We have a hire chain that rents garden machinery to landscapers. They want a tracked robotic mower for the banks nobody likes to walk behind a machine on. It should find its own way, mow, and come back to charge itself. Plan on 4,000 a year. It has to climb a 30 degree grass bank, travel at half a metre a second, and cut at least 450 mm wide at any height from 25 to 90 mm, set remotely. It must pass an 800 mm garden gate. It has to be no longer than 1.4 m, so it can stand crosswise in their vans, and weigh no more than 115 kg.

Power is 36 V, like the rest of their fleet. Allow 600 W on average and 2 hours on a charge. It lives outdoors and gets hosed down, so IP65. They want to take the mowing gear off without tools and fit something else later; whoever does that will pull on it with up to 350 N. They also tow small carts on a half-inch hitch pin, with up to 700 N on the hitch. It works near people, so the robotic mower standard, IEC 60335-2-107, applies. It must stop when it touches someone, and the blades must stand still within 2 seconds of a stop or of being lifted.

Aim for a build cost of about 3,000 euros. We're a sheet-metal and welding shop. Our laser stops at 8 mm steel, and I won't pay for plastic moulds with more than two side slides each.

# The design

**What the bank asks of the tracks**

The bank sets the drive. At the 115 kg limit the slope pulls back with 115 × 9.81 × sin 30° = 564 N. I add about 100 N for rolling through grass, so two tracks must give 660 N. An 11-tooth sprocket at 60 mm pitch puts the track's cords at a radius of 105 mm, which asks for 35 N m a side. A 400 W motor of 1.27 N m through a 50:1 worm gearbox, at about 63% efficiency, gives 40 N m. At 55 rpm that is 0.6 m/s.

A planetary gearbox would waste less, but it lies in line with its motor. Two 156 mm motors end to end need 312 mm before any gearbox, and the chassis is 282 mm wide inside. The worm turns the motors fore and aft beside the battery. It also holds the machine on the bank with the power off, backed by a spring brake.

The sprocket overhangs its bearings. At a short peak of 90 N m the track pulls 860 N, and with the slack side I count 1.5 kN on the shaft. The bearing centres are 20 mm apart and the track's middle is 67 mm from the inner one, so the outer bearing takes 1.5 × 67/20 = 5 kN. A 6204 carries that. The 20 mm C45 shaft sees 1,500 × 47/785 = 90 MPa in bending, 134 with torsion, and yields at about 300.

Each track is one natural-rubber loop on aramid cords. Sprocket and idler are bolted up from the same moulded half in glass-filled nylon: eight a machine from one mould, which the cost aim likes. Four small rollers a side run between two rows of drive lugs. They and the idler are held at both ends, by the chassis wall and by a 5 mm outer plate on two posts. The idler's axle slides in slots to set the tension.

The chassis is 4 mm S235, laser-cut, bent and welded. Aluminium would save some kilos, but the mass limit doesn't need them yet, and steel suits our shop and the price.

**Where the blades go**

A 450 mm deck between the tracks would pass the gate at about 750 mm. It would also leave some 150 mm a side pressed flat and uncut. A deck in front mows first, and it is the natural thing to unhook.

One large blade loses on length. A 450 mm circle is 202 mm longer than the 248 mm circles I use, which makes the machine 1.53 m. So there are two blades side by side, 252 mm apart, sweeping 500 mm. Their circles miss each other by 4 mm. Staggering them to overlap by 10 mm would push one 83 mm further forward on a machine that is already nose-heavy, so they are drawn level, though the next pass only clears the strip if it shifts by 248 mm or less.

Each blade sits directly on its motor's shaft: 1 N m at 3,000 rpm, 314 W. The motors hang in die-cast aluminium cups from one welded carrier. A lead screw with a worm gear motor moves the carrier 82 mm on two 16 mm stainless rods, and both screw and worm lock themselves. One drive then sets both blades, and the castors, pan and shells stay put. Ribs stiffen the carrier. I estimate its rocking at about 120 Hz against 50 turns a second, still to be tested.

At the lowest cut the blades lie about 50 mm below the pan's rim. A 2 mm steel fender therefore rides with them and reaches 8 mm below them at the sides and rear. A comb covers the front, down to 33 mm above ground.

**An end that floats and comes off**

The deck runs on two bought 125 mm castors and must follow the ground. It hangs on a steel frame that pitches about a low shaft, and a 1,500 N self-locking actuator turns a crank on that shaft. A rigid link would make the actuator chase every bump. Instead the frame's upper bar floats 11° between the crank's prongs, and the controller keeps it near the middle. The deck also rolls 10° each way on a 30 mm pin. With the crank 10° up, the castors rise about 75 mm. I estimate 600 N at the rod for that.

The deck's box hooks over the frame's bars. Lift two latch tabs, raise the handle 14 mm, draw the deck forward and pull the plug behind it, whose lead has the slack for that. With 350 N in the middle of the 14 mm handle, 350 × 82/4 on 269 mm³ is 27 MPa.

**Power, weather and people**

600 W for 2 hours is 1,200 Wh, so I buy a 36 V, 38.4 Ah pack of 1,380 Wh. It stands low between the drives and, with four screws out, lifts out from under a magnetic cover. A coil under the belly charges it.

The ASA shells only shed rain; most units under them are sealed one by one. One die-cast box serves both core and deck, so one tool makes 8,000 a year. Most leads enter by sealed M12 plugs. Clips hold the harness clear of the battery's way, and each loom has a loop so that a cover can be lifted before it is unplugged.

Contact strips fill the rubber bumper. They switch within 3 mm and give 22 mm more. From 0.5 m/s that asks for 0.5²/(2 × 0.022) = 5.7 m/s² of braking; from 0.6 m/s it would be 8.2, and a friction of 0.9 on three quarters of the weight gives only 6.6. So the controller caps travel at 0.5 m/s. It mows at 0.4 m/s, which asks for 3.6. Without a strip at the rear, a leg would meet the hitch or a track first. So one with the same cushion runs across it, on a 4 mm steel bar that is welded to the chassis and stands 18 mm out past the hitch. A red pad on the rear of the shell brakes the tracks and blades and cuts their supply 2 s later. Inertial units notice a lifted or tipped deck. Blade, hub and rotor have about 0.0018 kg m², so 1 N m stops them in 0.0018 × 314 = 0.57 s.

**Building and servicing it**

Crank, lift frame and pivot shaft go in before the tracks, which cover the shaft's ends. The track is laid slack round the idler and both are pushed on sideways over the sprocket's inner half; the outer half, rollers and outer plate follow. On the deck, the carrier goes onto its rods before their lower screws are tightened, so its bushes set the spacing, and then the pan covers those screws. In service, a blade comes off with three screws from below, and the outer tension bolt is reached under the track cover.

**Against the brief**

The changes still asked for below aren't in the model, and each holds up its release.

- **Climbing 30°:** torque met. At 105 kg it takes about 32 of 40 N m, and 35 with ballast up to the 115 kg limit. Grip is missed with the present tread: the castors carry roughly a quarter of the weight, so the tread needs a friction of about 0.9, which is a lot on wet grass. The tracks need taller grass bars, sized by pull tests on a wet bank.
- **Travel speed:** 0.5 m/s is missed across and down the bank, and not shown on the level. There the touch stop needs a friction of 5.7/(0.75 × 9.81) = 0.77, to be tested on wet grass, and leaves no time to react: even at 6.6 m/s² it takes 19 of the 22 mm, and the last 3 pass in 6 ms. The cushion must be deepened by what the reaction takes. Downhill the bank adds 4.9 m/s², and the total of 10.6 is beyond the tracks' grip: a friction of 0.9 on three quarters of the weight gives 5.7, which leaves 0.8 for braking. On 22 mm that allows √(2 × 0.8 × 0.022) = 0.19 m/s, so the controller holds it to 0.15 m/s on every course that leads down, for mowing too. Across the bank the same grip must also hold the 4.9 sideways, which leaves √(5.7² − 4.9²) = 2.9 for braking and allows √(2 × 2.9 × 0.022) = 0.36 m/s. There, and on a slant up the bank, the controller holds it to 0.3 m/s, for mowing too. Tests must prove that the grip is enough for both. Faster there takes more grip and cushion, or the buyer's consent, which isn't in yet.
- **Cut:** height met, 20 to 102 mm; setting it by radio is to be tested. Width missed: the 4 mm strip splits the 500 mm. One blade must move forward, by 63 mm for a 4 mm overlap, which makes the machine 1.39 m long. The deck stands 101 mm beyond the cut on each side, so edges need trimming.
- **Gate, van and mass:** met as drawn, 702 mm wide, 1.32 m long, 105 kg before ballast. Ballast and the other changes have yet to be added up.
- **36 V and 2 hours:** met at 600 W, with 2.3 hours from a new pack, which must be replaced once it has lost 13%. Steep banks in heavy grass will draw more.
- **Finding its way and self-charging:** to be tested. The charging station isn't in the model yet and has to be worked out.
- **IP65:** to be tested. The shells don't keep a hose out, so the height motor, the sonars and the other small sensors, lights and aerials are each bought to IP65 or better.
- **Tool-free change and 350 N pull:** met, with 350 × 54/459 = 41 MPa in the 4 mm plate under the handle, of S235's 235.
- **Hitch:** met in the bracket, where 700 N on a 42 mm lever gives 114 of S235's 235 MPa across the bolt holes; the 4 mm rear wall behind it is to be tested. The drives sustain about 660 N at the hitch, and more only briefly, so a steady 700 N is missed and needs stronger motors. With rolling it takes a friction of 800/(0.75 × 105 × 9.81) = 1.04; the taller grass bars must give that too, proved by pull tests.
- **Safety standard, touch stop and 2 s blade stop:** to be tested, but the front opening under the comb is missed: at the lowest cut the blades run 13 mm below its teeth, so at cuts under 41 mm the comb must sink with them and reach 8 mm lower, as the fender does. What carries and guides it there has to be worked out, and whether it then digs in ahead of the castors is to be tested too. Touch stop is missed for feet at the rear: the bar there hangs 174 mm up, clear of a cart's drawbar and of the foot of a bank, so a shoe can pass under it to the tracks. A soft flap that feels a shoe and gives way to the ground has to be worked out. Touch stop is missed beside the tracks too. In reverse a leg can meet the deck's rear corners, which stand 71 mm out past the rear strip on each side, and in a turn the tracks' sides or the bar's ends. Contact strips must go there as well.
- **8 mm laser and two slides:** met, with 8 mm plate at most and two slides for the top shell's finger recesses.
- **Cost:** not costed; quotes have to be held against the 3,000 euros. The welded steel, the shared moulds and box, and the bought gearboxes and castors serve it.

Two weak spots remain. With the deck raised, I estimate the centre of mass only 15 mm behind the idlers, so the deck may be carried on level ground only and stays on its castors on slopes. Even on the level a hard stop would tip it: it needs rear ballast, worked out within what the other changes leave of the 10 kg to spare, and with it the speed that the raised machine may have. The controller holds it to that speed and keeps the castors down on slopes. A braking test with the deck up must prove both. And the 90 N m peak is twice the gearbox's 45 N m rating, so it is for seconds, and needs an endurance test.

design.py (build123d, millimetres) builds the pieces and their assembly, and ends with product, the parts list, where each made piece names the folder of its shop programs. Its other words: bodies: what moves as one, the first standing still; joins: how the copies of a body hold; joints: a tree, each at 0 in the pose drawn; stops: copies that meet at the end of a range; loops: pins that close a linkage; couples: gears, screws, belts and cables; rolls: how it runs on the floor; cables: drawn only; order: each copy with the way it comes from, and how far; show: about six seconds of the product at work; along: threaded on before the wire is fixed; yearly: how many are made in a year; spec: the ratings, loads, sizes and flows of such a product; drives: what moves each axis. Part 1 of 5:

FILE: design.py
"""Tracked yard robot with a twin-blade mowing deck. X forward from the sprocket axis, Y to the left, Z up."""

import math
from functools import cache

from build123d import *


SIDES = (-1, 1)  # right, left
DRAFT, PIN_DRAFT = math.tan(math.radians(1.5)), math.tan(math.radians(0.6))
WALL = 3  # of all shells
PRESS, PLASTIC_PRESS = 0.02, 0.08  # interference of a press fit
CLEAR = {3: 3.4, 4: 4.5, 5: 5.5, 6: 6.6, 8: 9}  # clearance holes
PILOT = 3.5  # at the mouth of a cored hole for a 4.2 tapping screw
PITCH = {3: 0.5, 4: 0.7, 5: 0.8, 6: 1, 8: 1.25, 12: 1.75, 16: 1.5}
BEARINGS = {"6001": (12, 28, 8, 17.1), "6004": (20, 42, 12, 27), "6202": (15, 35, 11, 21.4), "6204": (20, 47, 14, 28.6)}

# Track, 120 x 60 x 22
TRACK_Y, TRACK_W, TRACK_PITCH, TRACK_LINKS = 218, 120, 60, 22
AXLE_Z, WHEELBASE = 116, 330
WHEEL_R, WHEEL_TEETH, WHEEL_HALF, WHEEL_WALL = 100, 11, 25, 3.5
CORD_R = TRACK_PITCH * WHEEL_TEETH / math.tau  # the cords' line
CORD_W, CORD_T = 100, 1.2  # a ply of aramid cords carries the pull and keeps the pitch
FIRST_LUG = 48  # ahead of the sprocket, on the ground run
LUG_H, LUG_ROOT, LUG_TIP, LUG_IN, LUG_OUT = 15, 22, 11, 11, 20.5  # two staggered rows of drive lugs
WHEEL_BOLTS = [(33 * math.cos(a), 33 * math.sin(a)) for a in map(math.radians, (45, 135, 225, 315))]
WHEEL_BORE = 37
SIPES, SHOULDER_NOTCHES = (-10, 10), (-18, -6, 6, 18)  # along each block of the tread
ROLLER_R, ROLLER_HALF, RIM_GAP = 25, 10, 1.5  # the rollers run between the rows of lugs and between the wheels' rims
ROLLER_XS = [84 + 53 * k for k in range(4)]  # the axles stay 4.6 clear of the sprocket and leave the idler its travel
ROLLER_Z = AXLE_Z - WHEEL_R + ROLLER_R
TRACK_PLATE_Y, TRACK_PLATE_T, PLATE_T = 255, 5, 4
POST_D, POSTS = 32, [(198, AXLE_Z + b * 28) for b in SIDES]  # two spacer posts close behind the idler brace each track plate on the chassis
COVER_Y, COVER_T, COVER_AT, COVER_SIZE = 278, 2, (174, 118), (468, 104)
COVER_SCREWS = [(COVER_AT[0] + a * 127, COVER_AT[1] + b * 35) for a in SIDES for b in SIDES]
TENSION_X, TENSION_T, TENSION_OUT, TENSION_TRAVEL = 282, 8, 10, (-7, 13)  # one bolt lies inside the chassis, the other under the track cover

# Chassis
CHASSIS_IN, CHASSIS_TOP, BELLY_Z, BELLY_T, REAR_X = 141, 268, 61, 4, -106
CHASSIS_OUT = CHASSIS_IN + PLATE_T
BELLY_TOP = BELLY_Z + BELLY_T
SHELL_SCREWS = [(x, 170) for x in (24, 76, 128)]
FLANGE_X = (6, 146)
SHELF_X, SHELF_TOP, SHELF_T, SHELF_WAY = (132, 311), 262, 4, 123
SHELF_SCREWS = [(x, 242) for x in (165, 290)]
REDUCER_W, REDUCER_CENTRES, REDUCER_RATIO, REDUCER_FACE = 71, 40, 50, 70
REDUCER_Y = CHASSIS_IN - REDUCER_W / 2
REGISTER_D, REDUCER_SPIGOT, HOUSING_SPIGOT = 60, 2, 1.8  # gearbox and bearing housing are centred by one bore in the side plate
REDUCER_BOLTS = [(37.5 * math.cos(a), 37.5 * math.sin(a)) for a in map(math.radians, (45, 135, 225, 315))]
MOTOR_BOLTS = [(24.75 * a, 24.75 * b) for a in SIDES for b in SIDES]  # 60 mm servo flange, PCD 70
DRIVER_SIZE, DRIVER_HOLES, DRIVER_BASE = (110, 56, 26), (-49, 49), 4
CORE_DRIVER = (35, 228)
BATTERY_X, BATTERY_SIZE, BATTERY_LUG = 35, (176, 120, 250), 4
PAD_T, PAD_SQUEEZED = 6, 4
TRAY_TOP, TRAY_T, TRAY_IN, TRAY_OUT = 200, 4, 62, 106
TRAY_SCREWS = [(BATTERY_X + a * 65, b * 35) for a in SIDES for b in SIDES]
BATTERY_SCREWS = [(BATTERY_X + a * 50, b * 80) for a in SIDES for b in SIDES]
HARNESS_XS, HARNESS_Y, HARNESS_D, CLIP_REACH, CLIP_T = (-40, 110), 102, 20, 17.5, 2  # clips on the tray hold the harness out of the battery's way
CLIP_SCREWS = [(x, s * (HARNESS_Y - CLIP_REACH)) for s in SIDES for x in HARNESS_XS]
DRAINS = [(x, s * 115) for x in (-35, 345) for s in SIDES]
COIL_X, COIL_SCREWS = 210, [(a * 90, b * 80) for a in SIDES for b in SIDES]
HITCH_Z, HITCH_BOLTS = 150, (-22, 22)
CONTACTOR_AT, FUSE_AT, POWER_AT, REAR_CAMERA_AT = (-95, 178), (95, 178), (-45, 232), (0, 236)  # y, z on the rear wall
BRANCH_AT, SWITCHGEAR_HOLES = (0, 196), 28
SWITCHGEAR_SCREWS = [(y + s * SWITCHGEAR_HOLES, z) for y, z in (CONTACTOR_AT, FUSE_AT, BRANCH_AT) for s in SIDES]
SPEAKER_AT, AERIAL_WAY, COIL_WAY, GROMMET = (58, 234), (-48, 247), 50, 12
REAR_BAR_X, REAR_BAR_Z, REAR_BAR_HALF, REAR_LEAD = -180, 203, 280, (48, 184)  # the bar's rear face, top and half length; y, z of the contact strip's lead
REAR_COVER_Z, REAR_COVER_SCREWS = 236, (-115, 115)

# Electronics box, the same casting in the core and the deck
BOX_L, BOX_W, BOX_H, BOX_FLANGE, BOX_FLANGE_T = 146, 206, 46, 13, 6
GASKET_T, GASKET_SQUEEZED, GASKET_W = 3, 2, 5
BOX_SCREWS = [(a * (BOX_L / 2 + 8), y) for a in SIDES for y in (-85, 0, 85)]
BOX_SOCKETS, CAMERA_SOCKET = [(42, y) for y in (-72, -36, 0, 36, 72)], (-53, 78)  # M12 panel sockets in M16 x 1.5 threads
SOCKET_TAIL, PLUG_RISE, PLUG_ARM = 15, 21.5, 29
SOCKET_X, SOCKET_YS, SOCKET_SCREWS = -45, (-22, 0, 22), (-44, 44)
RADIO_AT, RADIO_HOLES = (-4, 0), 46
RADIO_SCREWS = [(RADIO_AT[0], RADIO_AT[1] + s * RADIO_HOLES) for s in SIDES]
LID_SCREWS, LID_PAD, LID_TAP = [(SOCKET_X, y) for y in SOCKET_SCREWS] + RADIO_SCREWS, 12, 7.5  # blind holes in cast pads
BOARD_SIZE, BOARD_T, BOARD_LIFT = (120, 170), 1.6, 8
BOARD_HOLES = [(a * 54, y) for a in SIDES for y in (-79, 0, 79)]
CORE_BOX_X, DECK_BOX_X, COMPUTER_AT = 222, 885, (-14, 52)  # COMPUTER_AT: its header on the main board
CORE_WIRING, DECK_WIRING, WIRING_SIZE = (238, 372), (800, 328), (70, 110)  # x and z: the boards hang under the top shell and the hood
WIRING_PLUGS, LOOM_PLUG = [(x, y) for x in (-24, -9, 6) for y in (-33, -11, 11, 33)], (26, 0)
WIRING_HOLES = [(a * 28, b * 48) for a in SIDES for b in SIDES]

# Lift and coupling
PIVOT = (440, 85)
BARS, BAR_D, BAR_PIN = ((470, 205), (490, 110)), 20, 16
FRAME_IN, FRAME_T, BOSS_L = 100, 6, 21
CRANK_IN, CRANK_T = 10.5, 5
ACTUATOR_FOOT, ACTUATOR_EYE, ACTUATOR_SHUT, ACTUATOR_STROKE = (200, 134), (432, 270), 205, 100
LIFT_RANGE, FLOAT = (-10, 10), 5.5  # degrees about +Y: negative lifts the deck; it floats so far each way from the middle of the crank's prongs
BAR_REACH, BAR_LEAN = math.dist(BARS[0], PIVOT), math.degrees(math.atan2(BARS[0][0] - PIVOT[0], BARS[0][1] - PIVOT[1]))
LIFT_SWITCH, LIFT_SWITCH_HOLES, LIFT_SWITCH_GAP = (24, 32, 12), (-10, 10), 1  # on the crank's rear prong, looking at the upper bar
COUPLING_X, COUPLING_IN, COUPLING_T, COUPLING_TOP, HOOK_DROP, HOOK_PLAY = 520, 131, 4, 319, 14, 0.3
COUPLING_LIP = 88
LATCH_X, LATCH_T, LATCH_PIVOT, LATCH_NOSE_Z, LATCH_OPEN = 496, 4, (101, 294), 235, 9
HANDLE_X, HANDLE_HALF, HANDLE_TOP, HANDLE_D, HANDLE_R = 480, 41, 371, 14, 22
SCALP_AT, SCALP_D = (494, 52), 40
PLUG_AT = (-60, 162)
ROLL_Z, ROLL, ROLL_STOP_R = 255, 10, 37
DOUBLER_T, ROLL_TUBE_X, ROLL_TUBE_L = 8, 530, 98

# Deck frame and cutters
BASE_Z, BASE_T = 155, 5
BASE_TOP = BASE_Z + BASE_T
BASE_WINDOWS = [(654, 734, 192, 222), (745, 790, 24, 140), (882, 938, 145, 185), (662, 836, 244, 272), (762, 834, 170, 200), (802, 852, 124, 152), (594, 622, 118, 160)]  # they lighten the deck
TOWER_X, TOWER_T = 612, 5
BLADE_X, BLADE_Y, BLADE_R, BLADE_T = 682, 126, 124, 3
CUT, CUT_RANGE = 60, (20, 102)  # cutting height as drawn, and its range
BLADE_SCREWS, BLADE_ANGLES = (-19, 19), (75, 100)
CUP_Z, CUP_TOP, STATOR_Z, CAP_Z = 26, 152, 52, 82  # above the blade's underside
CUP_RING, RING_GROOVE = (80, 2), (39.8, 42.6, 1.5)  # the flange's O-ring: bore and cord; its groove: radii and depth
CUP_SCREWS = [(48 * math.cos(a), 48 * math.sin(a)) for a in map(math.radians, (0, 90, 180, 270))]
CARRIER_Z, CARRIER_T = CUT + CUP_TOP, 4
RIB_X, RIB_HALF, RIB_H = 27, 170, 20  # two ribs, and two stays behind the guide sleeves, keep the spindles' rocking at 120 Hz, well above their 50 turns a second
FENDER_T, FENDER_GAP, FENDER_Z = 2, 8, (-8, 42)  # from the blades' tips and their underside: at any height it reaches below them, and up to the pan's skirt within 10
FENDER_REAR, FENDER_SIDE, FENDER_CORNER, FENDER_FRONT, FENDER_LIP = BLADE_R + FENDER_GAP, BLADE_Y + BLADE_R + FENDER_GAP, 60, (75, 50), 15
HANGER_X, HANGER_Y, HANGER_Z, HANGER_D, HANGER_R = 48, 175, 25, 10, 16
HANGERS = [(BLADE_X + a * HANGER_X, s * HANGER_Y) for s in SIDES for a in SIDES]
GUIDES, GUIDE_D = [(724, s * 45) for s in SIDES], 16
BRIDGE_Z, BRIDGE_T, SCREW_LEAD = 312, 4, 3
SLEEVE_Z = BASE_TOP + 1 + CUT - CUT_RANGE[0]  # the guide bushes' flanges stop on the base plate and the bridge
SLEEVE_L = BRIDGE_Z - 1 - SLEEVE_Z - (CUT_RANGE[1] - CUT)
NUT_SCREWS = (-16, 16)
HEIGHT_MOTOR_SCREWS = [(a * 15, y) for a in SIDES for y in (-35, 13)]
CASTOR_X, CASTOR_Y = 910, 165
CASTOR_BOLTS = [(a * 40, b * 30) for a in SIDES for b in SIDES]
DECK_DRIVER = (798, 185)
PAN_SCREWS = [(x, s * y) for s in SIDES for x, y in ((574, 150), (690, 234), (825, 234), (975, 135))]
LIMITER_D, LIMITER_FLANGE = 8, (15, 1)  # the screws clamp on steel sleeves, under whose flanges the pan can grow with the heat
PAN_TOWERS = [(x, s * y, z) for s in SIDES for x, y, z in ((594, 262, 215), (940, 260, 192))]
SKID_XS, SKID_Y = (645, 770, 895), 279
COMB_X, COMB_TEETH, COMB_PITCH, COMB_BEND = 1025, 25, 21, (190, 80)  # COMB_BEND: where its ends begin to sweep back, and their radius
COMB_YS = [s * k * COMB_PITCH for s in SIDES for k in (1.5, 4.5, 7.5, 9.5)]  # eight screws in one row
PAN_LEGS = [(x, s * SKID_Y) for s in SIDES for x in SKID_XS] + [(COMB_X, y) for y in COMB_YS]
PAN_DISH, PAN_DRAIN = 140, (820, 0)
LIP_IN, LEG_SPIGOT = 270, 8  # the lip and the skids stay clear of the swivelling castors
PAN_RIM, LIP_T, STRIP_WAY = 72, 3, (622, 279)  # STRIP_WAY: where the bumper's leads rise into the deck

# Deck skin. A ring: rear and front x, half widths, corner radii and heights at the rear and the front
PAN_RINGS = [(536, 1077, 314, 314, 45, 128, PAN_RIM, PAN_RIM), (537, 1076, 313, 313, 45, 127, 117, 117), (537.5, 1075, 312, 312, 44.5, 126.5, 118, 118),
             (538, 1074, 311, 311, 44, 126, 134, 134), (543, 1067, 305, 305, 41, 121, 146, 146), (551, 1044, 298, 298, 38, 116, BASE_Z, BASE_Z)]
DECK_TOP = 259
DECK_RINGS = [(553, 1039, 295, 295, 36, 115, BASE_Z, BASE_Z), (557, 1036, 292, 292, 36, 113, 238, 200), (560, 1032, 288, 289, 35, 111, 244, 206), (586, 972, 240, 200, 34, 70, DECK_TOP, DECK_TOP)]
HOOD_RINGS = [(594, 963, 229, 188, 30, 62, DECK_TOP, DECK_TOP), (595, 962, 228, 187, 30, 61, 279, 275), (598, 958, 222, 181, 29, 58, 285, 281), (607, 949, 186, 148, 30, 47, 308, 292),
              (617, 940, 159, 122, 30, 36, 342, 303), (625, 933, 143, 103, 28, 28, 378, 312), (638, 923, 122, 90, 22, 21, 394, 319)]
HOOD_SCREWS = [(x, s * y) for s in SIDES for x, y in ((630, 206), (790, 188), (925, 150))]
SCOOP, SCOOP_FLOOR = [(838, 215), (855, 137, 6), (882, 113, 6), (936, 114, 12), (944, 215)], 287  # open upward, without an overhang
SONAR_Z, SONAR_GAP, HOOD_PLUG = 300, 15, (790, 188)
GRIP_X, GRIP_TOP = (653, 845), 198
SIDE_TRIM = [(616, 310), (616, 284), (640, 246, 14), (858, 224, 24), (888, 284), (888, 310)]
TRIM_FIELD = [(615.8, 320), (615.8, 281), (599, 279), (612, 254, 14), (642, 238, 30), (870, 216, 30), (916, 279), (888.2, 281), (888.2, 320)]
SEAM_Y = 165
SIDE_TRIM_SCREWS = [(655, 270, 228), (845, 262, 212)]
HOOD_TRIM = [(927, -68), (958, -100), (975, -100), (975, 100), (958, 100), (927, 68)]
HOOD_TRIM_SCREWS = [(943, s * 45, 276) for s in SIDES]
TRIM_T, TRIM_GAP, TRIM_CORNER = 2.4, 0.1, 14
HEADLIGHT = [(35, 169), (147, 169, 3), (147, 196, 3), (69, 196, 3)]  # y, z
HEADLIGHT_GAP = 0.15  # the window is so much larger all round and so much higher: the lamp is glued onto its sill
REFLECTORS = [(79 + 19 * k, 182.5) for k in range(4)]
BROW_TOP, STEREO_Z, STEREO_BASE = 252, 229, 60
BROW_FACE, BROW_SUNK = [(-71, 210, 1.5), (71, 210, 1.5), (48, 247, 3), (-48, 247, 3)], 3
STEREO_SCREWS, RAIN_AT, BROW_PLUGS = [(991, s * 25) for s in SIDES], (992, 0), [(s * 56, 217) for s in SIDES]
BUMPER_Z, BUMPER_R, BUMPER_OUT = 80, 14, 23  # the nose's middle, its radius, and how far the middle stands off the pan

# Core skin
CROWN = [(-150, 324, 304), (-110, 343, 323), (-70, 357, 336), (10, 379, 352), (134, 395, 365), (250, 398, 371), (330, 397, 373), (440, 392, 372)]  # x, height in the middle and at the side
CROWN_HALF, CROWN_REAR, CROWN_CORNER, CROWN_EDGE, NOSE_X = 146, -137, 100, 14, 390
WING = [(-148, -100, 20), (-55, -207, 20), (200, -220), (200, 220), (-55, 207, 20), (-148, 100, 20)]
WING_SIDE = [(-170, 250), (216, 250), (160, 307), (-170, 296)]  # x, z
GRIP_SLOT = [(-40, 150, 12), (152, 150, 6), (152, 190, 6), (-40, 184, 16)]
POD = [(160, 147, 5), (385, 147, 5), (385, 161, 8), (314, 229, 24), (160, 229, 12)]
POD_TOP, POD_SLOPE, POD_WELL = [(165, 148.5, 5), (372, 148.5, 4), (372, 159, 6), (308, 217, 18), (165, 217, 8)], 0.18, (229, 169, 338)
POD_Z, POD_SCREWS, POD_NOTCH = 271, [(302, 206, 322), (350, 166, 328)], (236, 268)
RTK_AT, RTK_Z, WHIP_AT = (204, 196), 346, (-20, -162)
POD_CAMERA, POD_LAMP, POD_MIC = (272, 302), (237, 303), (218, 303)
HATCH = [(-64, -118, 14), (136, -118, 14), (136, 118, 14), (-64, 118, 14)]
HATCH_WAY, HATCH_SEAL_W, HATCH_SEAL_T, HATCH_SEAL_SQUEEZED = (-57, 128, -90, 90, 6), 4.5, 3, 2
SCALLOP = [(142, 108, 3), (186, 108, 60), (222, 124, 8), (222, 133, 2), (142, 133, 3)]  # leads the fingers to the cover's edge
HATCH_PEGS = [(x, s * 101, z) for s in SIDES for x, z in ((-44, 336), (84, 360))]
RAISED = [(141, -46), (243, -56), (400, -142), (400, 142), (243, 56), (141, 46)]
ARCH = [(-132, 240), (132, 240), (129, 344, 10), (110, 368, 20), (62, 378, 60), (-62, 378, 60), (-110, 368, 20), (-129, 344, 10)]  # y, z
VISOR = [(362, -70, 12), (430, -118), (430, 118), (362, 70, 12)]
FLANK = [(-4, 310, 4), (128, 312, 4), (116, 346, 6), (-16, 332, 6)]  # x, z: the finger recess over the rail
STRIP, STRIP_Z = [(268, 137), (280, 132), (362, 131), (380, 137), (380, 150), (268, 150)], 363
STOP_X, STOP_FLOOR, STOP_PAD, STOP_TRAVEL = -100, 328, [(-25, -29, 8), (25, -33, 8), (25, 33, 8), (-25, 29, 8)], 3
SLOT_DRAIN, STOP_DRAIN = (-2, 176), STOP_X - 19  # both drip outside the chassis
BEACON_X, BEACON_Z = 171, 394
LEAD_CLIP_XS, LEAD_CLIP_Z = (-10, 110), 320  # they hold the stop switch's lead to the left wall
COWL = [(-140, 240), (140, 240), (138, 322), (58, 353), (-58, 353), (-138, 322)]  # y, z
COWL_PLAN = [(380, -123), (444, -127), (450, -135), (523, -135, 6), (523, 135, 6), (450, 135), (444, 127), (380, 123)]


# Sketches and bodies that several pieces share

def outline(points):
    """A face in XY through (x, y) or (x, y, corner radius)."""
    face = Face(Wire.make_polygon([p[:2] for p in points]))
    for x, y, radius in (p for p in points if len(p) > 2):
        face = face.fillet_2d(radius, [face.vertices().sort_by_distance((x, y, 0))[0]])
    return face if face.normal_at().Z > 0 else Face(face.wrapped.Complemented())


def shifted(points, by, closed=True):
    """A line of points moved to its left."""
    line, out = [Vector(*p[:2]) for p in points], []
    for k, p in enumerate(line):
        before = (p - line[k - 1] if closed or k else line[1] - p).normalized()
        after = (line[(k + 1) % len(line)] - p).normalized() if closed or k < len(line) - 1 else before
        q = p + Vector(-before.Y - after.Y, before.X + after.X) * (by / (1 + before.dot(after)))
        turn = math.copysign(1, before.cross(after).Z)
        out.append((q.X, q.Y, *(max(r - turn * by, 0.8) for r in points[k][2:])))
    return out


def inset(points, by):
    """A closed outline, smaller all round."""
    area = sum(p[0] * q[1] - q[0] * p[1] for p, q in zip(points, [*points[1:], points[0]]))
    return shifted(points, by if area > 0 else -by)


def flipped(points, side):
    return [(p[0], side * p[1], *p[2:]) for p in points]


def oblong(x0, x1, y0, y1, *radius):
    return [(x0, y0, *radius), (x1, y0, *radius), (x1, y1, *radius), (x0, y1, *radius)]


def folded(line, thickness, radius):
    """The section of a sheet that is bent along its middle line."""
    middle = [line[0], *((*p, radius + thickness / 2) for p in line[1:-1]), line[-1]]
    return outline(shifted(middle, thickness / 2, False) + shifted(middle, -thickness / 2, False)[::-1])


def prism(section, axis, start, end):
    """An outline or face drawn out along an axis; its coordinates are (y, z), (x, z) or (x, y)."""
    face = section if isinstance(section, Face) else outline(section)
    plane = {"x": Plane.YZ.offset(start), "y": Plane.XZ.offset(-end), "z": Plane.XY.offset(start)}[axis]
    return Solid.extrude(plane * face, plane.z_dir * (end - start))


def tiers(points, levels):
    """A ruled body through one outline at several (height, inset)."""
    return Solid.make_loft([Pos(0, 0, z) * outline(inset(points, by)).outer_wire() for z, by in levels], ruled=True)


def drafted(points, z0, z1, slope=DRAFT):
    """An outline at z0 that narrows toward z1, or widens if the slope is negative."""
    return tiers(points, [(z0, 0), (z1, slope * abs(z1 - z0))])


def peg(x, y, z0, z1, d, slope=DRAFT):
    """A round pin of diameter d at z0 that widens toward z1."""
    plane = Plane((x, y, z0), z_dir=(0, 0, z1 - z0))
    return Solid.make_cone(d / 2, d / 2 + slope * abs(z1 - z0), abs(z1 - z0), plane) if slope else Solid.make_cylinder(d / 2, abs(z1 - z0), plane)


def rod(start, way, length, d):
    return Solid.make_cylinder(d / 2, length, Plane(start, z_dir=way))


def screw_boss(x, y, z, rise=80, d=8, pilot=PILOT):
    """A cored boss for a tapping screw, from z up into the wall above."""
    return peg(x, y, z, z + rise, d, PIN_DRAFT) - peg(x, y, z, z + rise + 1, pilot, -PIN_DRAFT)


def well(x, y, z, t, d=11):
    """A sunk cup with its floor at z; t grows it by a wall."""
    return peg(x, y, z - t, z + 90, d + 2 * t)


def ring(x0, x1, w0, w1, r0, r1, z0, z1):
    run = math.hypot(x1 - x0, z1 - z0)
    face = outline([(0, -w0, r0), (run, -w1, r1), (run, w1, r1), (0, w0, r0)])
    return Plane((x0, 0, z0), (x1 - x0, 0, z1 - z0), (z0 - z1, 0, x1 - x0)) * face.outer_wire()


def rings(table, t):
    """The rings of a cover, t inside its skin; a room runs on below the rim."""
    def moved(widths, heights):
        return shifted([*zip(widths, heights), (widths[-1] - 9, heights[-1])], t, False)[:-1]

    x0, x1, w0, w1, r0, r1, z0, z1 = zip(*table)
    rear, front, side0, side1 = moved([-x for x in x0], z0), moved(x1, z1), moved(w0, z0), moved(w1, z1)
    out = [[-rear[k][0], front[k][0], side0[k][0], side1[k][0], r0[k] - w0[k] + side0[k][0], r1[k] - w1[k] + side1[k][0], side0[k][1], side1[k][1]] for k in range(len(table))]
    out[0][6:] = [z0[0] - max(t, 0) / 3] * 2
    return [ring(*row) for row in out]


def stepped(rows, way, edge=0.5):
    """The (radius, z) of a shaft's (way 1) or a bore's (-1) steps, with every free edge chamfered."""
    points, z = [], 0
    for k, (d, end) in enumerate(rows):
        for at, other, lean in ((z, k - 1, 1), (end, k + 1, -1)):
            step = (d - rows[other][0]) * way if 0 <= other < len(rows) else 9
            points += [(d / 2 - way * edge, at), (d / 2, at + lean * edge)][::lean] if step > 2.5 * edge else [(d / 2, at)]
        z = end
    return points


def lathe_outline(outside, inside=(), taps=(), edge=0.5):
    """The half section of a turned piece along Z. outside, inside: (diameter, z where it ends), from z = 0;
    taps: (thread, depth) of a blind hole in the lower and the upper end, or None."""
    def hole(tap, z, way):
        if not tap:
            return [(0, z)]
        d, depth = tap
        core, deep = tap_drill(d) / 2, depth + 3 * PITCH[d]
        return [(d / 2, z), (d / 2, z + way * depth), (core, z + way * depth), (core, z + way * deep), (0, z + way * (deep + 0.6 * core))]

    low, high = taps or (None, None)
    back = stepped(inside, -1, edge)[::-1] if inside else hole(high, outside[-1][1], -1) + hole(low, 0, 1)[::-1]
    return outline(stepped(outside, 1, edge) + back)


def tap_drill(d):
    return round(d - PITCH[d] + 0.01, 1)


def turned(*sizes, **more):
    return Solid.revolve(Plane.XZ * lathe_outline(*sizes, **more), 360, Axis.Z)


def groove(d, z, width):
    return peg(0, 0, z, z + width, d + 20, 0) - peg(0, 0, z, z + width, d, 0)


def key_shape(width, length, height):
    """A parallel key that lies along Z about the origin and rises along +X."""
    with BuildPart() as key:
        with BuildSketch(Plane.YZ):
            SlotOverall(length, width, rotation=90)
        extrude(amount=height)
    return key.part


def place(x, y, z, way=(0, 0, 1), along=None):
    """A place whose Z points the given way."""
    return Plane((x, y, z), along or ((0, 1, 0) if way[0] else (1, 0, 0)), way).location


def outward(side, x, y, z, along=None):
    return place(x, side * y, z, (0, side, 0), along)


def inward(side, x, y, z, along=None):
    return place(x, side * y, z, (0, -side, 0), along)


DOWN, UP, AHEAD, BACK = (0, 0, -1), (0, 0, 1), (1, 0, 0), (-1, 0, 0)
FOOT = (Align.CENTER, Align.CENTER, Align.MIN)
HEAD = (Align.CENTER, Align.CENTER, Align.MAX)


# Running gear

def on_track(s):
    """The place on the track's inner face, s along the cords from under the sprocket; Z points out to the tread."""
    bow = math.pi * CORD_R
    s %= 2 * (WHEELBASE + bow)
    back, s = divmod(s, WHEELBASE + bow)
    angle = back * math.pi + max(s - WHEELBASE, 0) / CORD_R
    x = WHEELBASE - min(s, WHEELBASE) if back else min(s, WHEELBASE)
    out = Vector(math.sin(angle), 0, -math.cos(angle))
    return Plane(Vector(x, 0, 0) + out * WHEEL_R, (math.cos(angle), 0, math.sin(angle)), out).location


def tread_groove(line, floor, bottom, top):
    """A groove along a line across the tread, bottom wide at its floor and top wide 9 higher."""
    loops = [Pos(0, 0, z) * outline(shifted(line, w / 2, False) + shifted(line, -w / 2, False)[::-1]).outer_wire() for z, w in ((floor, bottom), (floor + 9, top))]
    return Solid.make_loft(loops, ruled=True)


def track_lugs():
    """(side, place) of every drive lug: the right row lies half a pitch on from the left."""
    return [(s, on_track(FIRST_LUG + (k + (s + 1) / 4) * TRACK_PITCH)) for s in SIDES for k in range(TRACK_LINKS)]


def track_band(section):
    """A section (outward from the inner face, y) carried round the track's loop."""
    parts = []
    for x, z in ((0, -1), (WHEELBASE, 1)):  # a straight run, then the bow behind it
        face = Plane((x, 0, z * WHEEL_R), (0, 0, z), (-z, 0, 0)) * outline(section)
        parts += [Solid.extrude(face, (-z * WHEELBASE, 0, 0)), Solid.revolve(face, 180, Axis((x, 0, 0), (0, 1, 0)))]
    return parts[0].fuse(*parts[1:])


def track_lug(side):
    """A drive lug, with the rib that runs from it out to the track's edge."""
    lug = prism([(-LUG_ROOT / 2, 3), (-LUG_ROOT / 2, 0), (-LUG_TIP / 2, -LUG_H, 3), (LUG_TIP / 2, -LUG_H, 3), (LUG_ROOT / 2, 0), (LUG_ROOT / 2, 3)], "y", *sorted((side * LUG_IN, side * LUG_OUT)))
    ends = ((LUG_OUT - 1, 9, 9), (TRACK_W / 2 - 2, 3, 1.5))
    return lug + Solid.make_loft([Wire.make_polygon([(-w, side * y, 2), (-w / 4, side * y, -h), (w / 4, side * y, -h), (w, side * y, 2)]) for y, w, h in ends])


@cache
def make_track_cords():
    with BuildPart() as cords:
        add(track_band(oblong(CORD_R - WHEEL_R - CORD_T / 2, CORD_R - WHEEL_R + CORD_T / 2, -CORD_W / 2, CORD_W / 2)))
    return cords.part


@cache
def make_track():
    thick, half = AXLE_Z - WHEEL_R, TRACK_W / 2
    links = [FIRST_LUG + k * TRACK_PITCH for k in range(TRACK_LINKS)]
    lugs = {s: track_lug(s) for s in SIDES}
    step = tread_groove([(-6, -half - 2), (-6, -18), (6, -8), (6, half + 2)], thick - 4, 2.5, 14)
    sipe = tread_groove([(-2, -42), (2, -28), (-2, -14), (2, 0), (-2, 14), (2, 28), (-2, 42)], thick - 1.5, 1.5, 12)
    notches = [tread_groove([(0, s * (half - 16)), (0, s * (half - 4))], thick - 2, 1.5, 12) for s in SIDES]
    ledges = [prism(oblong(-1, 1, -1, CORD_R - WHEEL_R), "y", *sorted((s * (CORD_W / 2 - 6), s * (half + 1)))) for s in SIDES]  # the mould's ribs that carry the cords
    with BuildPart() as track:
        add(track_band([(0, -half), (11, -half, 4), (thick, 14 - half), (thick, half - 14), (11, half, 4), (0, half)]))
        add([at * lugs[s] for s, at in track_lugs()])
        add([on_track(s + TRACK_PITCH / 2) * step for s in links], mode=Mode.SUBTRACT)
        add([on_track(s + a) * sipe for s in links for a in SIPES], mode=Mode.SUBTRACT)
        add([on_track(s + a) * notch for s in links for a in SHOULDER_NOTCHES for notch in notches], mode=Mode.SUBTRACT)
        add([make_track_cords(), *(on_track(s + TRACK_PITCH / 4) * ledge for s in links for ledge in ledges)], mode=Mode.SUBTRACT)
    return track.part


def wheel_rim(t):
    """The toothed outline of a wheel, t inside its rim."""
    pocket = [(WHEEL_R + 8, -LUG_ROOT / 2 - 4.5), (WHEEL_R - LUG_H - 2, -LUG_TIP / 2 - 0.5, 3), (WHEEL_R - LUG_H - 2, LUG_TIP / 2 + 0.5, 3), (WHEEL_R + 8, LUG_ROOT / 2 + 4.5)]
    disc_z, lean = WHEEL_HALF - WHEEL_WALL, 0.015 if t else -0.015
    body = peg(0, 0, disc_z, ROLLER_HALF + RIM_GAP, 2 * (WHEEL_R - t), lean)  # the rollers pass between the two rims
    return body.cut(*(Rot(0, 0, k * 360 / WHEEL_TEETH) * drafted(inset(pocket, -t), disc_z, 0, lean) for k in range(WHEEL_TEETH)))


@cache
def make_wheel_half():
    """Two of these, face to face and half a tooth apart, make a sprocket or an idler: each takes one row of lugs in its pockets."""
    disc_z, seat = WHEEL_HALF - WHEEL_WALL, BEARINGS["6004"][1] - PLASTIC_PRESS
    with BuildPart() as half:
        add(wheel_rim(0))
        add(wheel_rim(WHEEL_WALL), mode=Mode.SUBTRACT)
        add([Rot(0, 0, k * 360 / WHEEL_TEETH) * drafted(oblong(seat / 2 + 1, WHEEL_R - LUG_H - 3.5, -1.3, 1.3), disc_z, ROLLER_HALF + RIM_GAP + 1, 0.015) for k in range(WHEEL_TEETH) if k not in (1, 4, 7, 10)])  # spokes
        add(peg(0, 0, 0, disc_z, seat + 7, 0.01))
        add([peg(x, y, 0, disc_z, 13, 0.01) for x, y in WHEEL_BOLTS])
        add([Rot(0, 0, 45 + 90 * k) * drafted(oblong(seat / 2 + 1, 29, -2, 2), 0, disc_z, -PIN_DRAFT) for k in range(4)])
        with BuildSketch(Plane.XY.offset(disc_z)):
            Circle(WHEEL_R)
            Circle(WHEEL_BORE / 2, mode=Mode.SUBTRACT)
            with PolarLocations(WHEEL_R + 2, WHEEL_TEETH):  # room for the track's ribs
                Circle(12, mode=Mode.SUBTRACT)
        extrude(amount=WHEEL_WALL)
        add([peg(0, 0, disc_z, IDLER_SEAT, seat, 0), peg(0, 0, IDLER_SEAT, -1, seat, 2 * DRAFT)], mode=Mode.SUBTRACT)  # the bearing's seat, which is bored, and its lead-in
        add([peg(x, y, WHEEL_HALF, -1, CLEAR[6], PIN_DRAFT) for x, y in WHEEL_BOLTS], mode=Mode.SUBTRACT)
    return half.part


@cache
def make_roller():
    """A road roller: rim, web and a bearing seat on each side."""
    seat, web = (BEARINGS["6001"][1] - PLASTIC_PRESS) / 2, ROLLER_HALF - BEARINGS["6001"][2]
    half = [(ROLLER_R, 0), (ROLLER_R - 0.2, ROLLER_HALF - 1), (ROLLER_R - 1.2, ROLLER_HALF), (ROLLER_R - 3, ROLLER_HALF), (ROLLER_R - 3.3, web),
            (seat + 3.3, web), (seat + 3, ROLLER_HALF), (seat + 0.5, ROLLER_HALF), (seat, ROLLER_HALF - 0.5), (seat, web), (11, web)]
    with BuildPart() as roller:
        with BuildSketch(Plane.XZ):
            add(outline(half + flipped(half, -1)[:0:-1]))
        revolve(axis=Axis.Z)
    return roller.part


AXLE_L, AXLE_MID = TRACK_PLATE_Y - CHASSIS_OUT, TRACK_Y - CHASSIS_OUT
ROLLER_AXLE = dict(outside=[(16, AXLE_MID - ROLLER_HALF), (11.99, AXLE_L)], taps=((6, 11), (6, 11)))
ROLLER_GROOVE = (11.5, AXLE_MID + ROLLER_HALF + 0.1, 1.1)  # DIN 471, 12
IDLER_SEAT = WHEEL_HALF - WHEEL_WALL - BEARINGS["6004"][2]
IDLER_AXLE = dict(outside=[(19.6, AXLE_MID - WHEEL_HALF), (20.01, AXLE_MID - IDLER_SEAT), (25, AXLE_MID + IDLER_SEAT), (20.01, AXLE_MID + WHEEL_HALF), (19.6, AXLE_L)], taps=((8, 18), (8, 18)))
TRACK_POST = dict(outside=[(POST_D, AXLE_L)], taps=((8, 20), (8, 20)))
SHAFT_Y, DRIVE_BEARING_YS, DRIVE_BEARING_W = 74, (144, 164), BEARINGS["6204"][2]  # the outer bearing takes 5 kN at the track's peak pull
SPACER_Y, HUB_Y = (y + DRIVE_BEARING_W for y in DRIVE_BEARING_YS)
HOUSING_Y, HOUSING_END = CHASSIS_OUT - HOUSING_SPIGOT, HUB_Y + 8
SPROCKET_SHAFT = dict(outside=[(17.98, CHASSIS_IN + 0.5 - SHAFT_Y), (25, DRIVE_BEARING_YS[0] - SHAFT_Y), (20.01, HUB_Y - SHAFT_Y), (19.98, TRACK_Y + WHEEL_HALF - 1 - SHAFT_Y)], taps=(None, (8, 20)))
SHAFT_KEYS, KEY = ((18, REDUCER_Y), (20, TRACK_Y - 3)), (6, 32, 6, 3.5)  # shaft diameter and place; DIN 6885: width, length, height, depth
HUB_FLANGE, HUB_KEYWAY = TRACK_Y - WHEEL_HALF - HUB_Y, 12.8
SPROCKET_HUB = dict(outside=[(27.5, 1), (30, HUB_FLANGE - 6), (80, HUB_FLANGE), (WHEEL_BORE - 0.1, HUB_FLANGE + 2 * WHEEL_HALF)], inside=[(20, HUB_FLANGE + 2 * WHEEL_HALF)])
BEARING_HOUSING = dict(outside=[(REGISTER_D - 0.03, HOUSING_SPIGOT), (90, HOUSING_SPIGOT + 6), (57, HOUSING_END - HOUSING_Y)],
                       inside=[(d, y - HOUSING_Y) for d, y in ((47 - PRESS, SPACER_Y), (41, DRIVE_BEARING_YS[1]), (47 - PRESS, HOUSING_END))])


@cache
def make_roller_axle():
    with BuildPart() as axle:
        add(turned(**ROLLER_AXLE))
        add(groove(*ROLLER_GROOVE), mode=Mode.SUBTRACT)
    return axle.part


@cache
def make_idler_axle():
    with BuildPart() as axle:
        add(turned(**IDLER_AXLE))
    return axle.part


@cache
def make_track_post():
    with BuildPart() as post:
        add(turned(**TRACK_POST))
    return post.part


@cache
def make_sprocket_shaft():
    with BuildPart() as shaft:
        add(turned(**SPROCKET_SHAFT))
        add([Pos(d / 2 - KEY[3], 0, y - SHAFT_Y) * key_shape(*KEY[:3]) for d, y in SHAFT_KEYS], mode=Mode.SUBTRACT)
    return shaft.part


@cache
def make_sprocket_hub():
    with BuildPart() as hub:
        add(turned(**SPROCKET_HUB))
        add(prism(oblong(0, HUB_KEYWAY, -KEY[0] / 2, KEY[0] / 2), "z", -1, 99), mode=Mode.SUBTRACT)
        with Locations(*WHEEL_BOLTS):
            Hole(3)
    return hub.part


@cache
def make_bearing_housing():
    with BuildPart() as housing:
        add(turned(**BEARING_HOUSING))
        with Locations(*REDUCER_BOLTS):
            Hole(CLEAR[6] / 2)
    return housing.part


def axle_holes():
    """What the chassis side and the track plate have alike."""
    with Locations(*((x, ROLLER_Z) for x in ROLLER_XS)):
        Circle(CLEAR[6] / 2, mode=Mode.SUBTRACT)
    with Locations(*POSTS):
        Circle(CLEAR[8] / 2, mode=Mode.SUBTRACT)
    back, ahead = TENSION_TRAVEL
    with Locations((WHEELBASE + (back + ahead) / 2, AXLE_Z)):
        SlotCenterToCenter(ahead - back, CLEAR[8], mode=Mode.SUBTRACT)


@cache
def make_track_plate():
    lobes = [p for x in ROLLER_XS for p in ((x - 17, 70, 5), (x - 11, ROLLER_Z - 11, 9), (x + 11, ROLLER_Z - 11, 9), (x + 17, 70, 5))]
    with BuildPart() as plate:
        with BuildSketch():
            add(outline([(34, 70, 8), *lobes, (362, 70, 30), (362, 166, 30), (34, 166, 8)]))
            axle_holes()
            with Locations(*COVER_SCREWS):
                Circle(2.5, mode=Mode.SUBTRACT)
            with Locations((120, AXLE_Z + 4)):
                SlotOverall(100, 44, mode=Mode.SUBTRACT)
        extrude(amount=TRACK_PLATE_T)
    return plate.part


@cache
def make_tension_lug():
    """Welded along its front face and its ends, so that the lock nut seats flat on the rear one."""
    with BuildPart() as lug:
        with BuildSketch():
            add(outline([(-TENSION_OUT, -15), (8, -15, 4), (8, 15, 4), (-TENSION_OUT, 15)]))
            Circle(4, mode=Mode.SUBTRACT)
        extrude(amount=TENSION_T)
    return lug.part


@cache
def make_track_cover():
    with BuildPart() as cover:
        with BuildSketch():
            with Locations(COVER_AT):
                SlotOverall(*COVER_SIZE)
            with Locations(*COVER_SCREWS):
                Circle(CLEAR[5] / 2, mode=Mode.SUBTRACT)
        extrude(amount=COVER_T)
    return cover.part


# Chassis

def drilled(points, axis, start, end, d):
    """Round holes along an axis, at (y, z), (x, z) or (x, y)."""
    at = {"x": lambda a, b: (start, a, b), "y": lambda a, b: (a, start, b), "z": lambda a, b: (a, b, start)}[axis]
    return [rod(at(a, b), [k == axis for k in "xyz"], end - start, d) for a, b in points]


@cache
def make_left_side_plate():
    bend_z, (x0, x1) = CHASSIS_TOP - 2 * PLATE_T, FLANGE_X
    relief = [(x1 + 5, CHASSIS_TOP), (x1 + 5, bend_z - 4, 2), (x1, bend_z - 4, 2), (x1, bend_z), (x0, bend_z), (x0, bend_z - 4, 2), (x0 - 5, bend_z - 4, 2), (x0 - 5, CHASSIS_TOP)]
    with BuildPart() as plate:
        with BuildSketch(Plane.XZ.offset(-CHASSIS_OUT)):
            add(outline([(REAR_X - 6, CHASSIS_TOP, 4), (REAR_X - 6, 88, 20), (-78, 54, 20), (45, 54, 20), (62, 28, 10), (268, 28, 10), (285, 54, 20), (464, 54, 22), (464, 104, 20),
                         (443, 165, 40), (433, 243, 12), (NOSE_X + 2, CHASSIS_TOP, 8), *relief]))
            axle_holes()
            with Locations((0, AXLE_Z)):
                Circle(REGISTER_D / 2, mode=Mode.SUBTRACT)
                with Locations(*REDUCER_BOLTS):
                    Circle(CLEAR[6] / 2, mode=Mode.SUBTRACT)
            with Locations(PIVOT):
                Circle(PIVOT_BOSS["outside"][0][0] / 2 + 0.1, mode=Mode.SUBTRACT)
            with Locations(AERIAL_WAY):
                Circle(GROMMET / 2, mode=Mode.SUBTRACT)
            with Locations(*SHELF_SCREWS):
                Circle(CLEAR[4] / 2, mode=Mode.SUBTRACT)
            with Locations(*((CORE_DRIVER[0] + x, CORE_DRIVER[1]) for x in DRIVER_HOLES)):
                Circle(2, mode=Mode.SUBTRACT)
        extrude(amount=PLATE_T)
        middle = CHASSIS_IN + PLATE_T / 2
        add(prism(folded([(middle, bend_z - 1), (middle, CHASSIS_TOP - PLATE_T / 2), (184, CHASSIS_TOP - PLATE_T / 2)], PLATE_T, PLATE_T), "x", x0, x1))
        add(drilled(SHELL_SCREWS, "z", bend_z, CHASSIS_TOP, 4), mode=Mode.SUBTRACT)
    return plate.part


@cache
def make_right_side_plate():
    with BuildPart() as plate:
        add(make_left_side_plate())
        mirror(about=Plane.XZ, mode=Mode.REPLACE)
    return plate.part


@cache
def make_belly():
    x, z = REAR_X + BELLY_T / 2, BELLY_Z + BELLY_T / 2
    wall = (REAR_X - 1, REAR_X + BELLY_T + 1)
    with BuildPart() as belly:
        add(prism(folded([(x, 264), (x, 94), (-74, z), (384, z), (406, 86)], BELLY_T, BELLY_T), "y", -CHASSIS_IN, CHASSIS_IN))
        add(drilled(TRAY_SCREWS, "z", BELLY_Z, BELLY_TOP, CLEAR[4]) + drilled(DRAINS, "z", BELLY_Z, BELLY_TOP, 10), mode=Mode.SUBTRACT)
        add(drilled([(COIL_X + a, b) for a, b in COIL_SCREWS], "z", BELLY_Z, BELLY_TOP, 4), mode=Mode.SUBTRACT)
        add(drilled([(COIL_X, COIL_WAY)], "z", BELLY_Z, BELLY_TOP, 16), mode=Mode.SUBTRACT)  # the coil's cable
        add(drilled([(y, HITCH_Z) for y in HITCH_BOLTS], "x", *wall, CLEAR[8]), mode=Mode.SUBTRACT)
        add(drilled(SWITCHGEAR_SCREWS + [(y, REAR_COVER_Z) for y in REAR_COVER_SCREWS], "x", *wall, 4), mode=Mode.SUBTRACT)
        add(drilled([POWER_AT, REAR_CAMERA_AT], "x", *wall, 16.2) + drilled([SPEAKER_AT], "x", *wall, 32) + drilled([REAR_LEAD], "x", *wall, GROMMET), mode=Mode.SUBTRACT)
    return belly.part


@cache
def make_actuator_lug():
    rise = ACTUATOR_FOOT[1] - BELLY_TOP
    with BuildPart() as lug:
        with BuildSketch():
            add(outline([(-40, -rise), (30, -rise), (7, 11, 9), (-14, 11, 9)]))
            Circle(3.1, mode=Mode.SUBTRACT)
        extrude(amount=CRANK_T)
    return lug.part


@cache
def make_tow_hitch():
    with BuildPart() as hitch:
        add(prism(folded([(-2.5, 20), (-2.5, -42), (-56, -42)], 5, 5), "y", -40, 40))
        add(prism([(5, -40), (5, 40), (-26, 40), (-56, 16, 8), (-56, -16, 8), (-26, -40)], "z", -50, 30), mode=Mode.INTERSECT)
        add(drilled([(y, 0) for y in HITCH_BOLTS], "x", -6, 1, CLEAR[8]), mode=Mode.SUBTRACT)
        add(drilled([(-38, 0)], "z", -50, -30, 13), mode=Mode.SUBTRACT)  # a 1/2 inch hitch pin
    return hitch.part


@cache
def make_rear_bar():
    """Holds the rear contact strip out past the hitch; the gap in its middle leaves room for the hitch pin."""
    x, z = REAR_BAR_X + PLATE_T / 2, REAR_BAR_Z - PLATE_T / 2
    half = [(REAR_BAR_X - 1, REAR_BAR_HALF), (-145, REAR_BAR_HALF, 10), (-145, 130, 12), (REAR_X + 1, 130), (REAR_X + 1, 40), (-160, 40, 10)]
    with BuildPart() as bar:
        add(prism(folded([(REAR_X, z), (x, z), (x, REAR_BAR_Z - 29)], PLATE_T, PLATE_T), "y", -REAR_BAR_HALF - 1, REAR_BAR_HALF + 1))
        add(prism(half + flipped(half, -1)[::-1], "z", 160, 220), mode=Mode.INTERSECT)
        add(drilled([REAR_LEAD], "x", REAR_BAR_X - 1, x + PLATE_T, 8), mode=Mode.SUBTRACT)
    return bar.part


@cache
def make_battery_tray():
    y, low, high = TRAY_IN + TRAY_T / 2, BELLY_TOP + TRAY_T / 2, TRAY_TOP - TRAY_T / 2
    with BuildPart() as tray:
        add(prism(folded([(-TRAY_OUT, high), (-y, high), (-y, low), (y, low), (y, high), (TRAY_OUT, high)], TRAY_T, TRAY_T), "x", BATTERY_X - 85, BATTERY_X + 85))
        add(drilled(TRAY_SCREWS, "z", BELLY_TOP, BELLY_TOP + TRAY_T, 4), mode=Mode.SUBTRACT)
        add(drilled(BATTERY_SCREWS, "z", TRAY_TOP - TRAY_T, TRAY_TOP, 4) + drilled(CLIP_SCREWS, "z", TRAY_TOP - TRAY_T, TRAY_TOP, 5), mode=Mode.SUBTRACT)
    return tray.part


@cache
def make_battery_pad():
    with BuildPart() as pad:
        with BuildSketch():
            RectangleRounded(166, 110, 8)
        extrude(amount=PAD_T)
    return pad.part


def box_holes(x, z0, z1):
    """The tapped holes that an electronics box and its board stand on."""
    return drilled([(x + a, b) for a, b in BOX_SCREWS], "z", z0, z1, 4) + drilled([(x + a, b) for a, b in BOARD_HOLES], "z", z0, z1, 3)


@cache
def make_shelf():
    y, z = CHASSIS_IN - SHELF_T / 2, SHELF_TOP - SHELF_T / 2
    with BuildPart() as shelf:
        add(prism(folded([(-y, 232), (-y, z), (y, z), (y, 232)], SHELF_T, SHELF_T), "x", *SHELF_X))
        wall = prism(folded([(SHELF_X[1] - 1, z), (SHELF_X[1] + 7.5, z), (SHELF_X[1] + 7.5, 364)], SHELF_T, SHELF_T), "y", -SHELF_WAY, SHELF_WAY)  # keeps clippings off the electronics
        add(wall & prism([(-130, 250), (130, 250), (130, 330), (70, 364), (-70, 364), (-130, 330)], "x", 300, 330))
        add(drilled([(CORE_BOX_X + BOX_SOCKETS[0][0], s * SHELF_WAY) for s in SIDES], "z", z - 2, SHELF_TOP, GROMMET), mode=Mode.SUBTRACT)
        add(drilled(SHELF_SCREWS, "y", -CHASSIS_IN, CHASSIS_IN, 4), mode=Mode.SUBTRACT)
        add(box_holes(CORE_BOX_X, z - 2, SHELF_TOP), mode=Mode.SUBTRACT)
    return shelf.part

# Electronics boxes

def box_outline(out):
    return inset(oblong(-BOX_L / 2, BOX_L / 2, -BOX_W / 2, BOX_W / 2, 12), -out)


def box_skin(t):
    body = drafted(box_outline(-t), -t / 3, BOX_H - t, 2 * DRAFT)
    return body.fillet(5 - t, body.edges().group_by(Axis.Z)[-1])


def box_blank():
    """The flange is screwed down metal on metal; the gasket lies in a rebate inside the screws."""
    pads = [peg(x, y, BOX_H - 6, BOX_H, 26, 0.1) for x, y in (*BOX_SOCKETS, CAMERA_SOCKET)] + [peg(x, y, BOX_H - LID_PAD, BOX_H, 8, 2 * DRAFT) for x, y in LID_SCREWS]
    with BuildPart() as box:
        add(box_skin(0))
        with BuildSketch():
            RectangleRounded(BOX_L + 2 * BOX_FLANGE, BOX_W + 2 * BOX_FLANGE, 16)
            with Locations(*BOX_SCREWS):
                Circle(2.4, mode=Mode.SUBTRACT)
        extrude(amount=BOX_FLANGE_T)
        add(box_skin(WALL) - pads, mode=Mode.SUBTRACT)
        add(prism(box_outline(GASKET_W / 2 + 0.8), "z", -1, GASKET_SQUEEZED), mode=Mode.SUBTRACT)
    return box.part


@cache
def make_module_box():
    with BuildPart() as box:
        add(box_blank())
        add(drilled(BOX_SOCKETS, "z", 10, BOX_H, 16), mode=Mode.SUBTRACT)
    return box.part


@cache
def make_computer_box():
    """The same casting, drilled for the cameras' and the antennas' sockets and the radio."""
    with BuildPart() as box:
        add(make_module_box())
        add(drilled([(SOCKET_X, y) for y in SOCKET_YS], "z", 10, BOX_H, 10) + drilled([CAMERA_SOCKET], "z", 10, BOX_H, 16), mode=Mode.SUBTRACT)
        add(drilled(LID_SCREWS, "z", BOX_H - LID_TAP, BOX_H, 4) + drilled(LID_SCREWS, "z", BOX_H - LID_TAP - 1.5, BOX_H, tap_drill(4)), mode=Mode.SUBTRACT)
    return box.part


@cache
def make_box_gasket():
    with BuildPart() as gasket:
        with BuildSketch():
            add(outline(box_outline(GASKET_W / 2)))
            add(outline(box_outline(-GASKET_W / 2)), mode=Mode.SUBTRACT)
        extrude(amount=GASKET_T)
    return gasket.part


@cache
def make_socket_plate():
    with BuildPart() as plate:
        with BuildSketch():
            SlotOverall(108, 22, rotation=90)
            with Locations(*((0, y) for y in SOCKET_YS)):
                Circle(3.25, mode=Mode.SUBTRACT)  # SMA bulkhead sockets, 1/4-36
            with Locations(*((0, y) for y in SOCKET_SCREWS)):
                Circle(CLEAR[4] / 2, mode=Mode.SUBTRACT)
        extrude(amount=2)
    return plate.part


def bare_board(size, holes):
    with BuildPart() as board:
        with BuildSketch():
            RectangleRounded(*size, 4)
            with Locations(*holes):
                Circle(1.6, mode=Mode.SUBTRACT)
        extrude(amount=BOARD_T)
    return board.part


def make_main_board():
    return bare_board(BOARD_SIZE, BOARD_HOLES)


def make_module_board():
    return bare_board(BOARD_SIZE, BOARD_HOLES)


def make_wiring_board():
    return bare_board(WIRING_SIZE, WIRING_HOLES)


# Lift frame and coupling

PIVOT_BOSS = dict(outside=[(34, BOSS_L)], inside=[(23, BOSS_L)])
PIVOT_SHAFT = dict(outside=[(19.95, 2 * CHASSIS_OUT)], edge=1)
CRANK_HUB = dict(outside=[(32, 2 * (FRAME_IN - 1))], inside=[(20, 2 * (FRAME_IN - 1))])
BAR_END, BAR_SHOULDER = CHASSIS_OUT, COUPLING_IN - 1  # the upper bar's ends stop on the side plates' edges, 11.4 degrees up
FRAME_BAR = dict(outside=[(BAR_PIN, BAR_END - BAR_SHOULDER), (BAR_D, BAR_END + BAR_SHOULDER), (BAR_PIN, 2 * BAR_END)])
ROLL_PIN_L = ROLL_TUBE_X + ROLL_TUBE_L + 9 - (COUPLING_X - COUPLING_T)
ROLL_PIN = dict(outside=[(29.95, ROLL_PIN_L)], edge=1)
ROLL_PLAY = 1  # end room of the deck between the doubler and the circlip's groove
ROLL_GROOVE = (28.6, ROLL_PIN_L - 7 + ROLL_PLAY, 1.6)  # DIN 471, 30
ROLL_TUBE = dict(outside=[(48, ROLL_TUBE_L)], inside=[(34, ROLL_TUBE_L)])
SCALP_L = 2 * COUPLING_IN - 4
SCALP_AXLE = dict(outside=[(12, 2 * COUPLING_IN)], taps=((6, 12), (6, 12)))
CROSS_PIN_Y = 45
LIFT_SWITCH_AT = Rot(0, 0, 2 * FLOAT - BAR_LEAN) * Pos(-BAR_D / 2 - LIFT_SWITCH_GAP - LIFT_SWITCH[0] / 2, BAR_REACH)  # on the crank plate


@cache
def make_pivot_boss():
    with BuildPart() as boss:
        add(turned(**PIVOT_BOSS))
    return boss.part


@cache
def make_pivot_shaft():
    with BuildPart() as shaft:
        add(turned(**PIVOT_SHAFT))
        add(rod((-20, 0, CHASSIS_OUT + CROSS_PIN_Y), AHEAD, 40, 6), mode=Mode.SUBTRACT)
    return shaft.part


@cache
def make_crank_hub():
    with BuildPart() as hub:
        add(turned(**CRANK_HUB))
        add(rod((-20, 0, FRAME_IN - 1 + CROSS_PIN_Y), AHEAD, 40, 6), mode=Mode.SUBTRACT)
    return hub.part
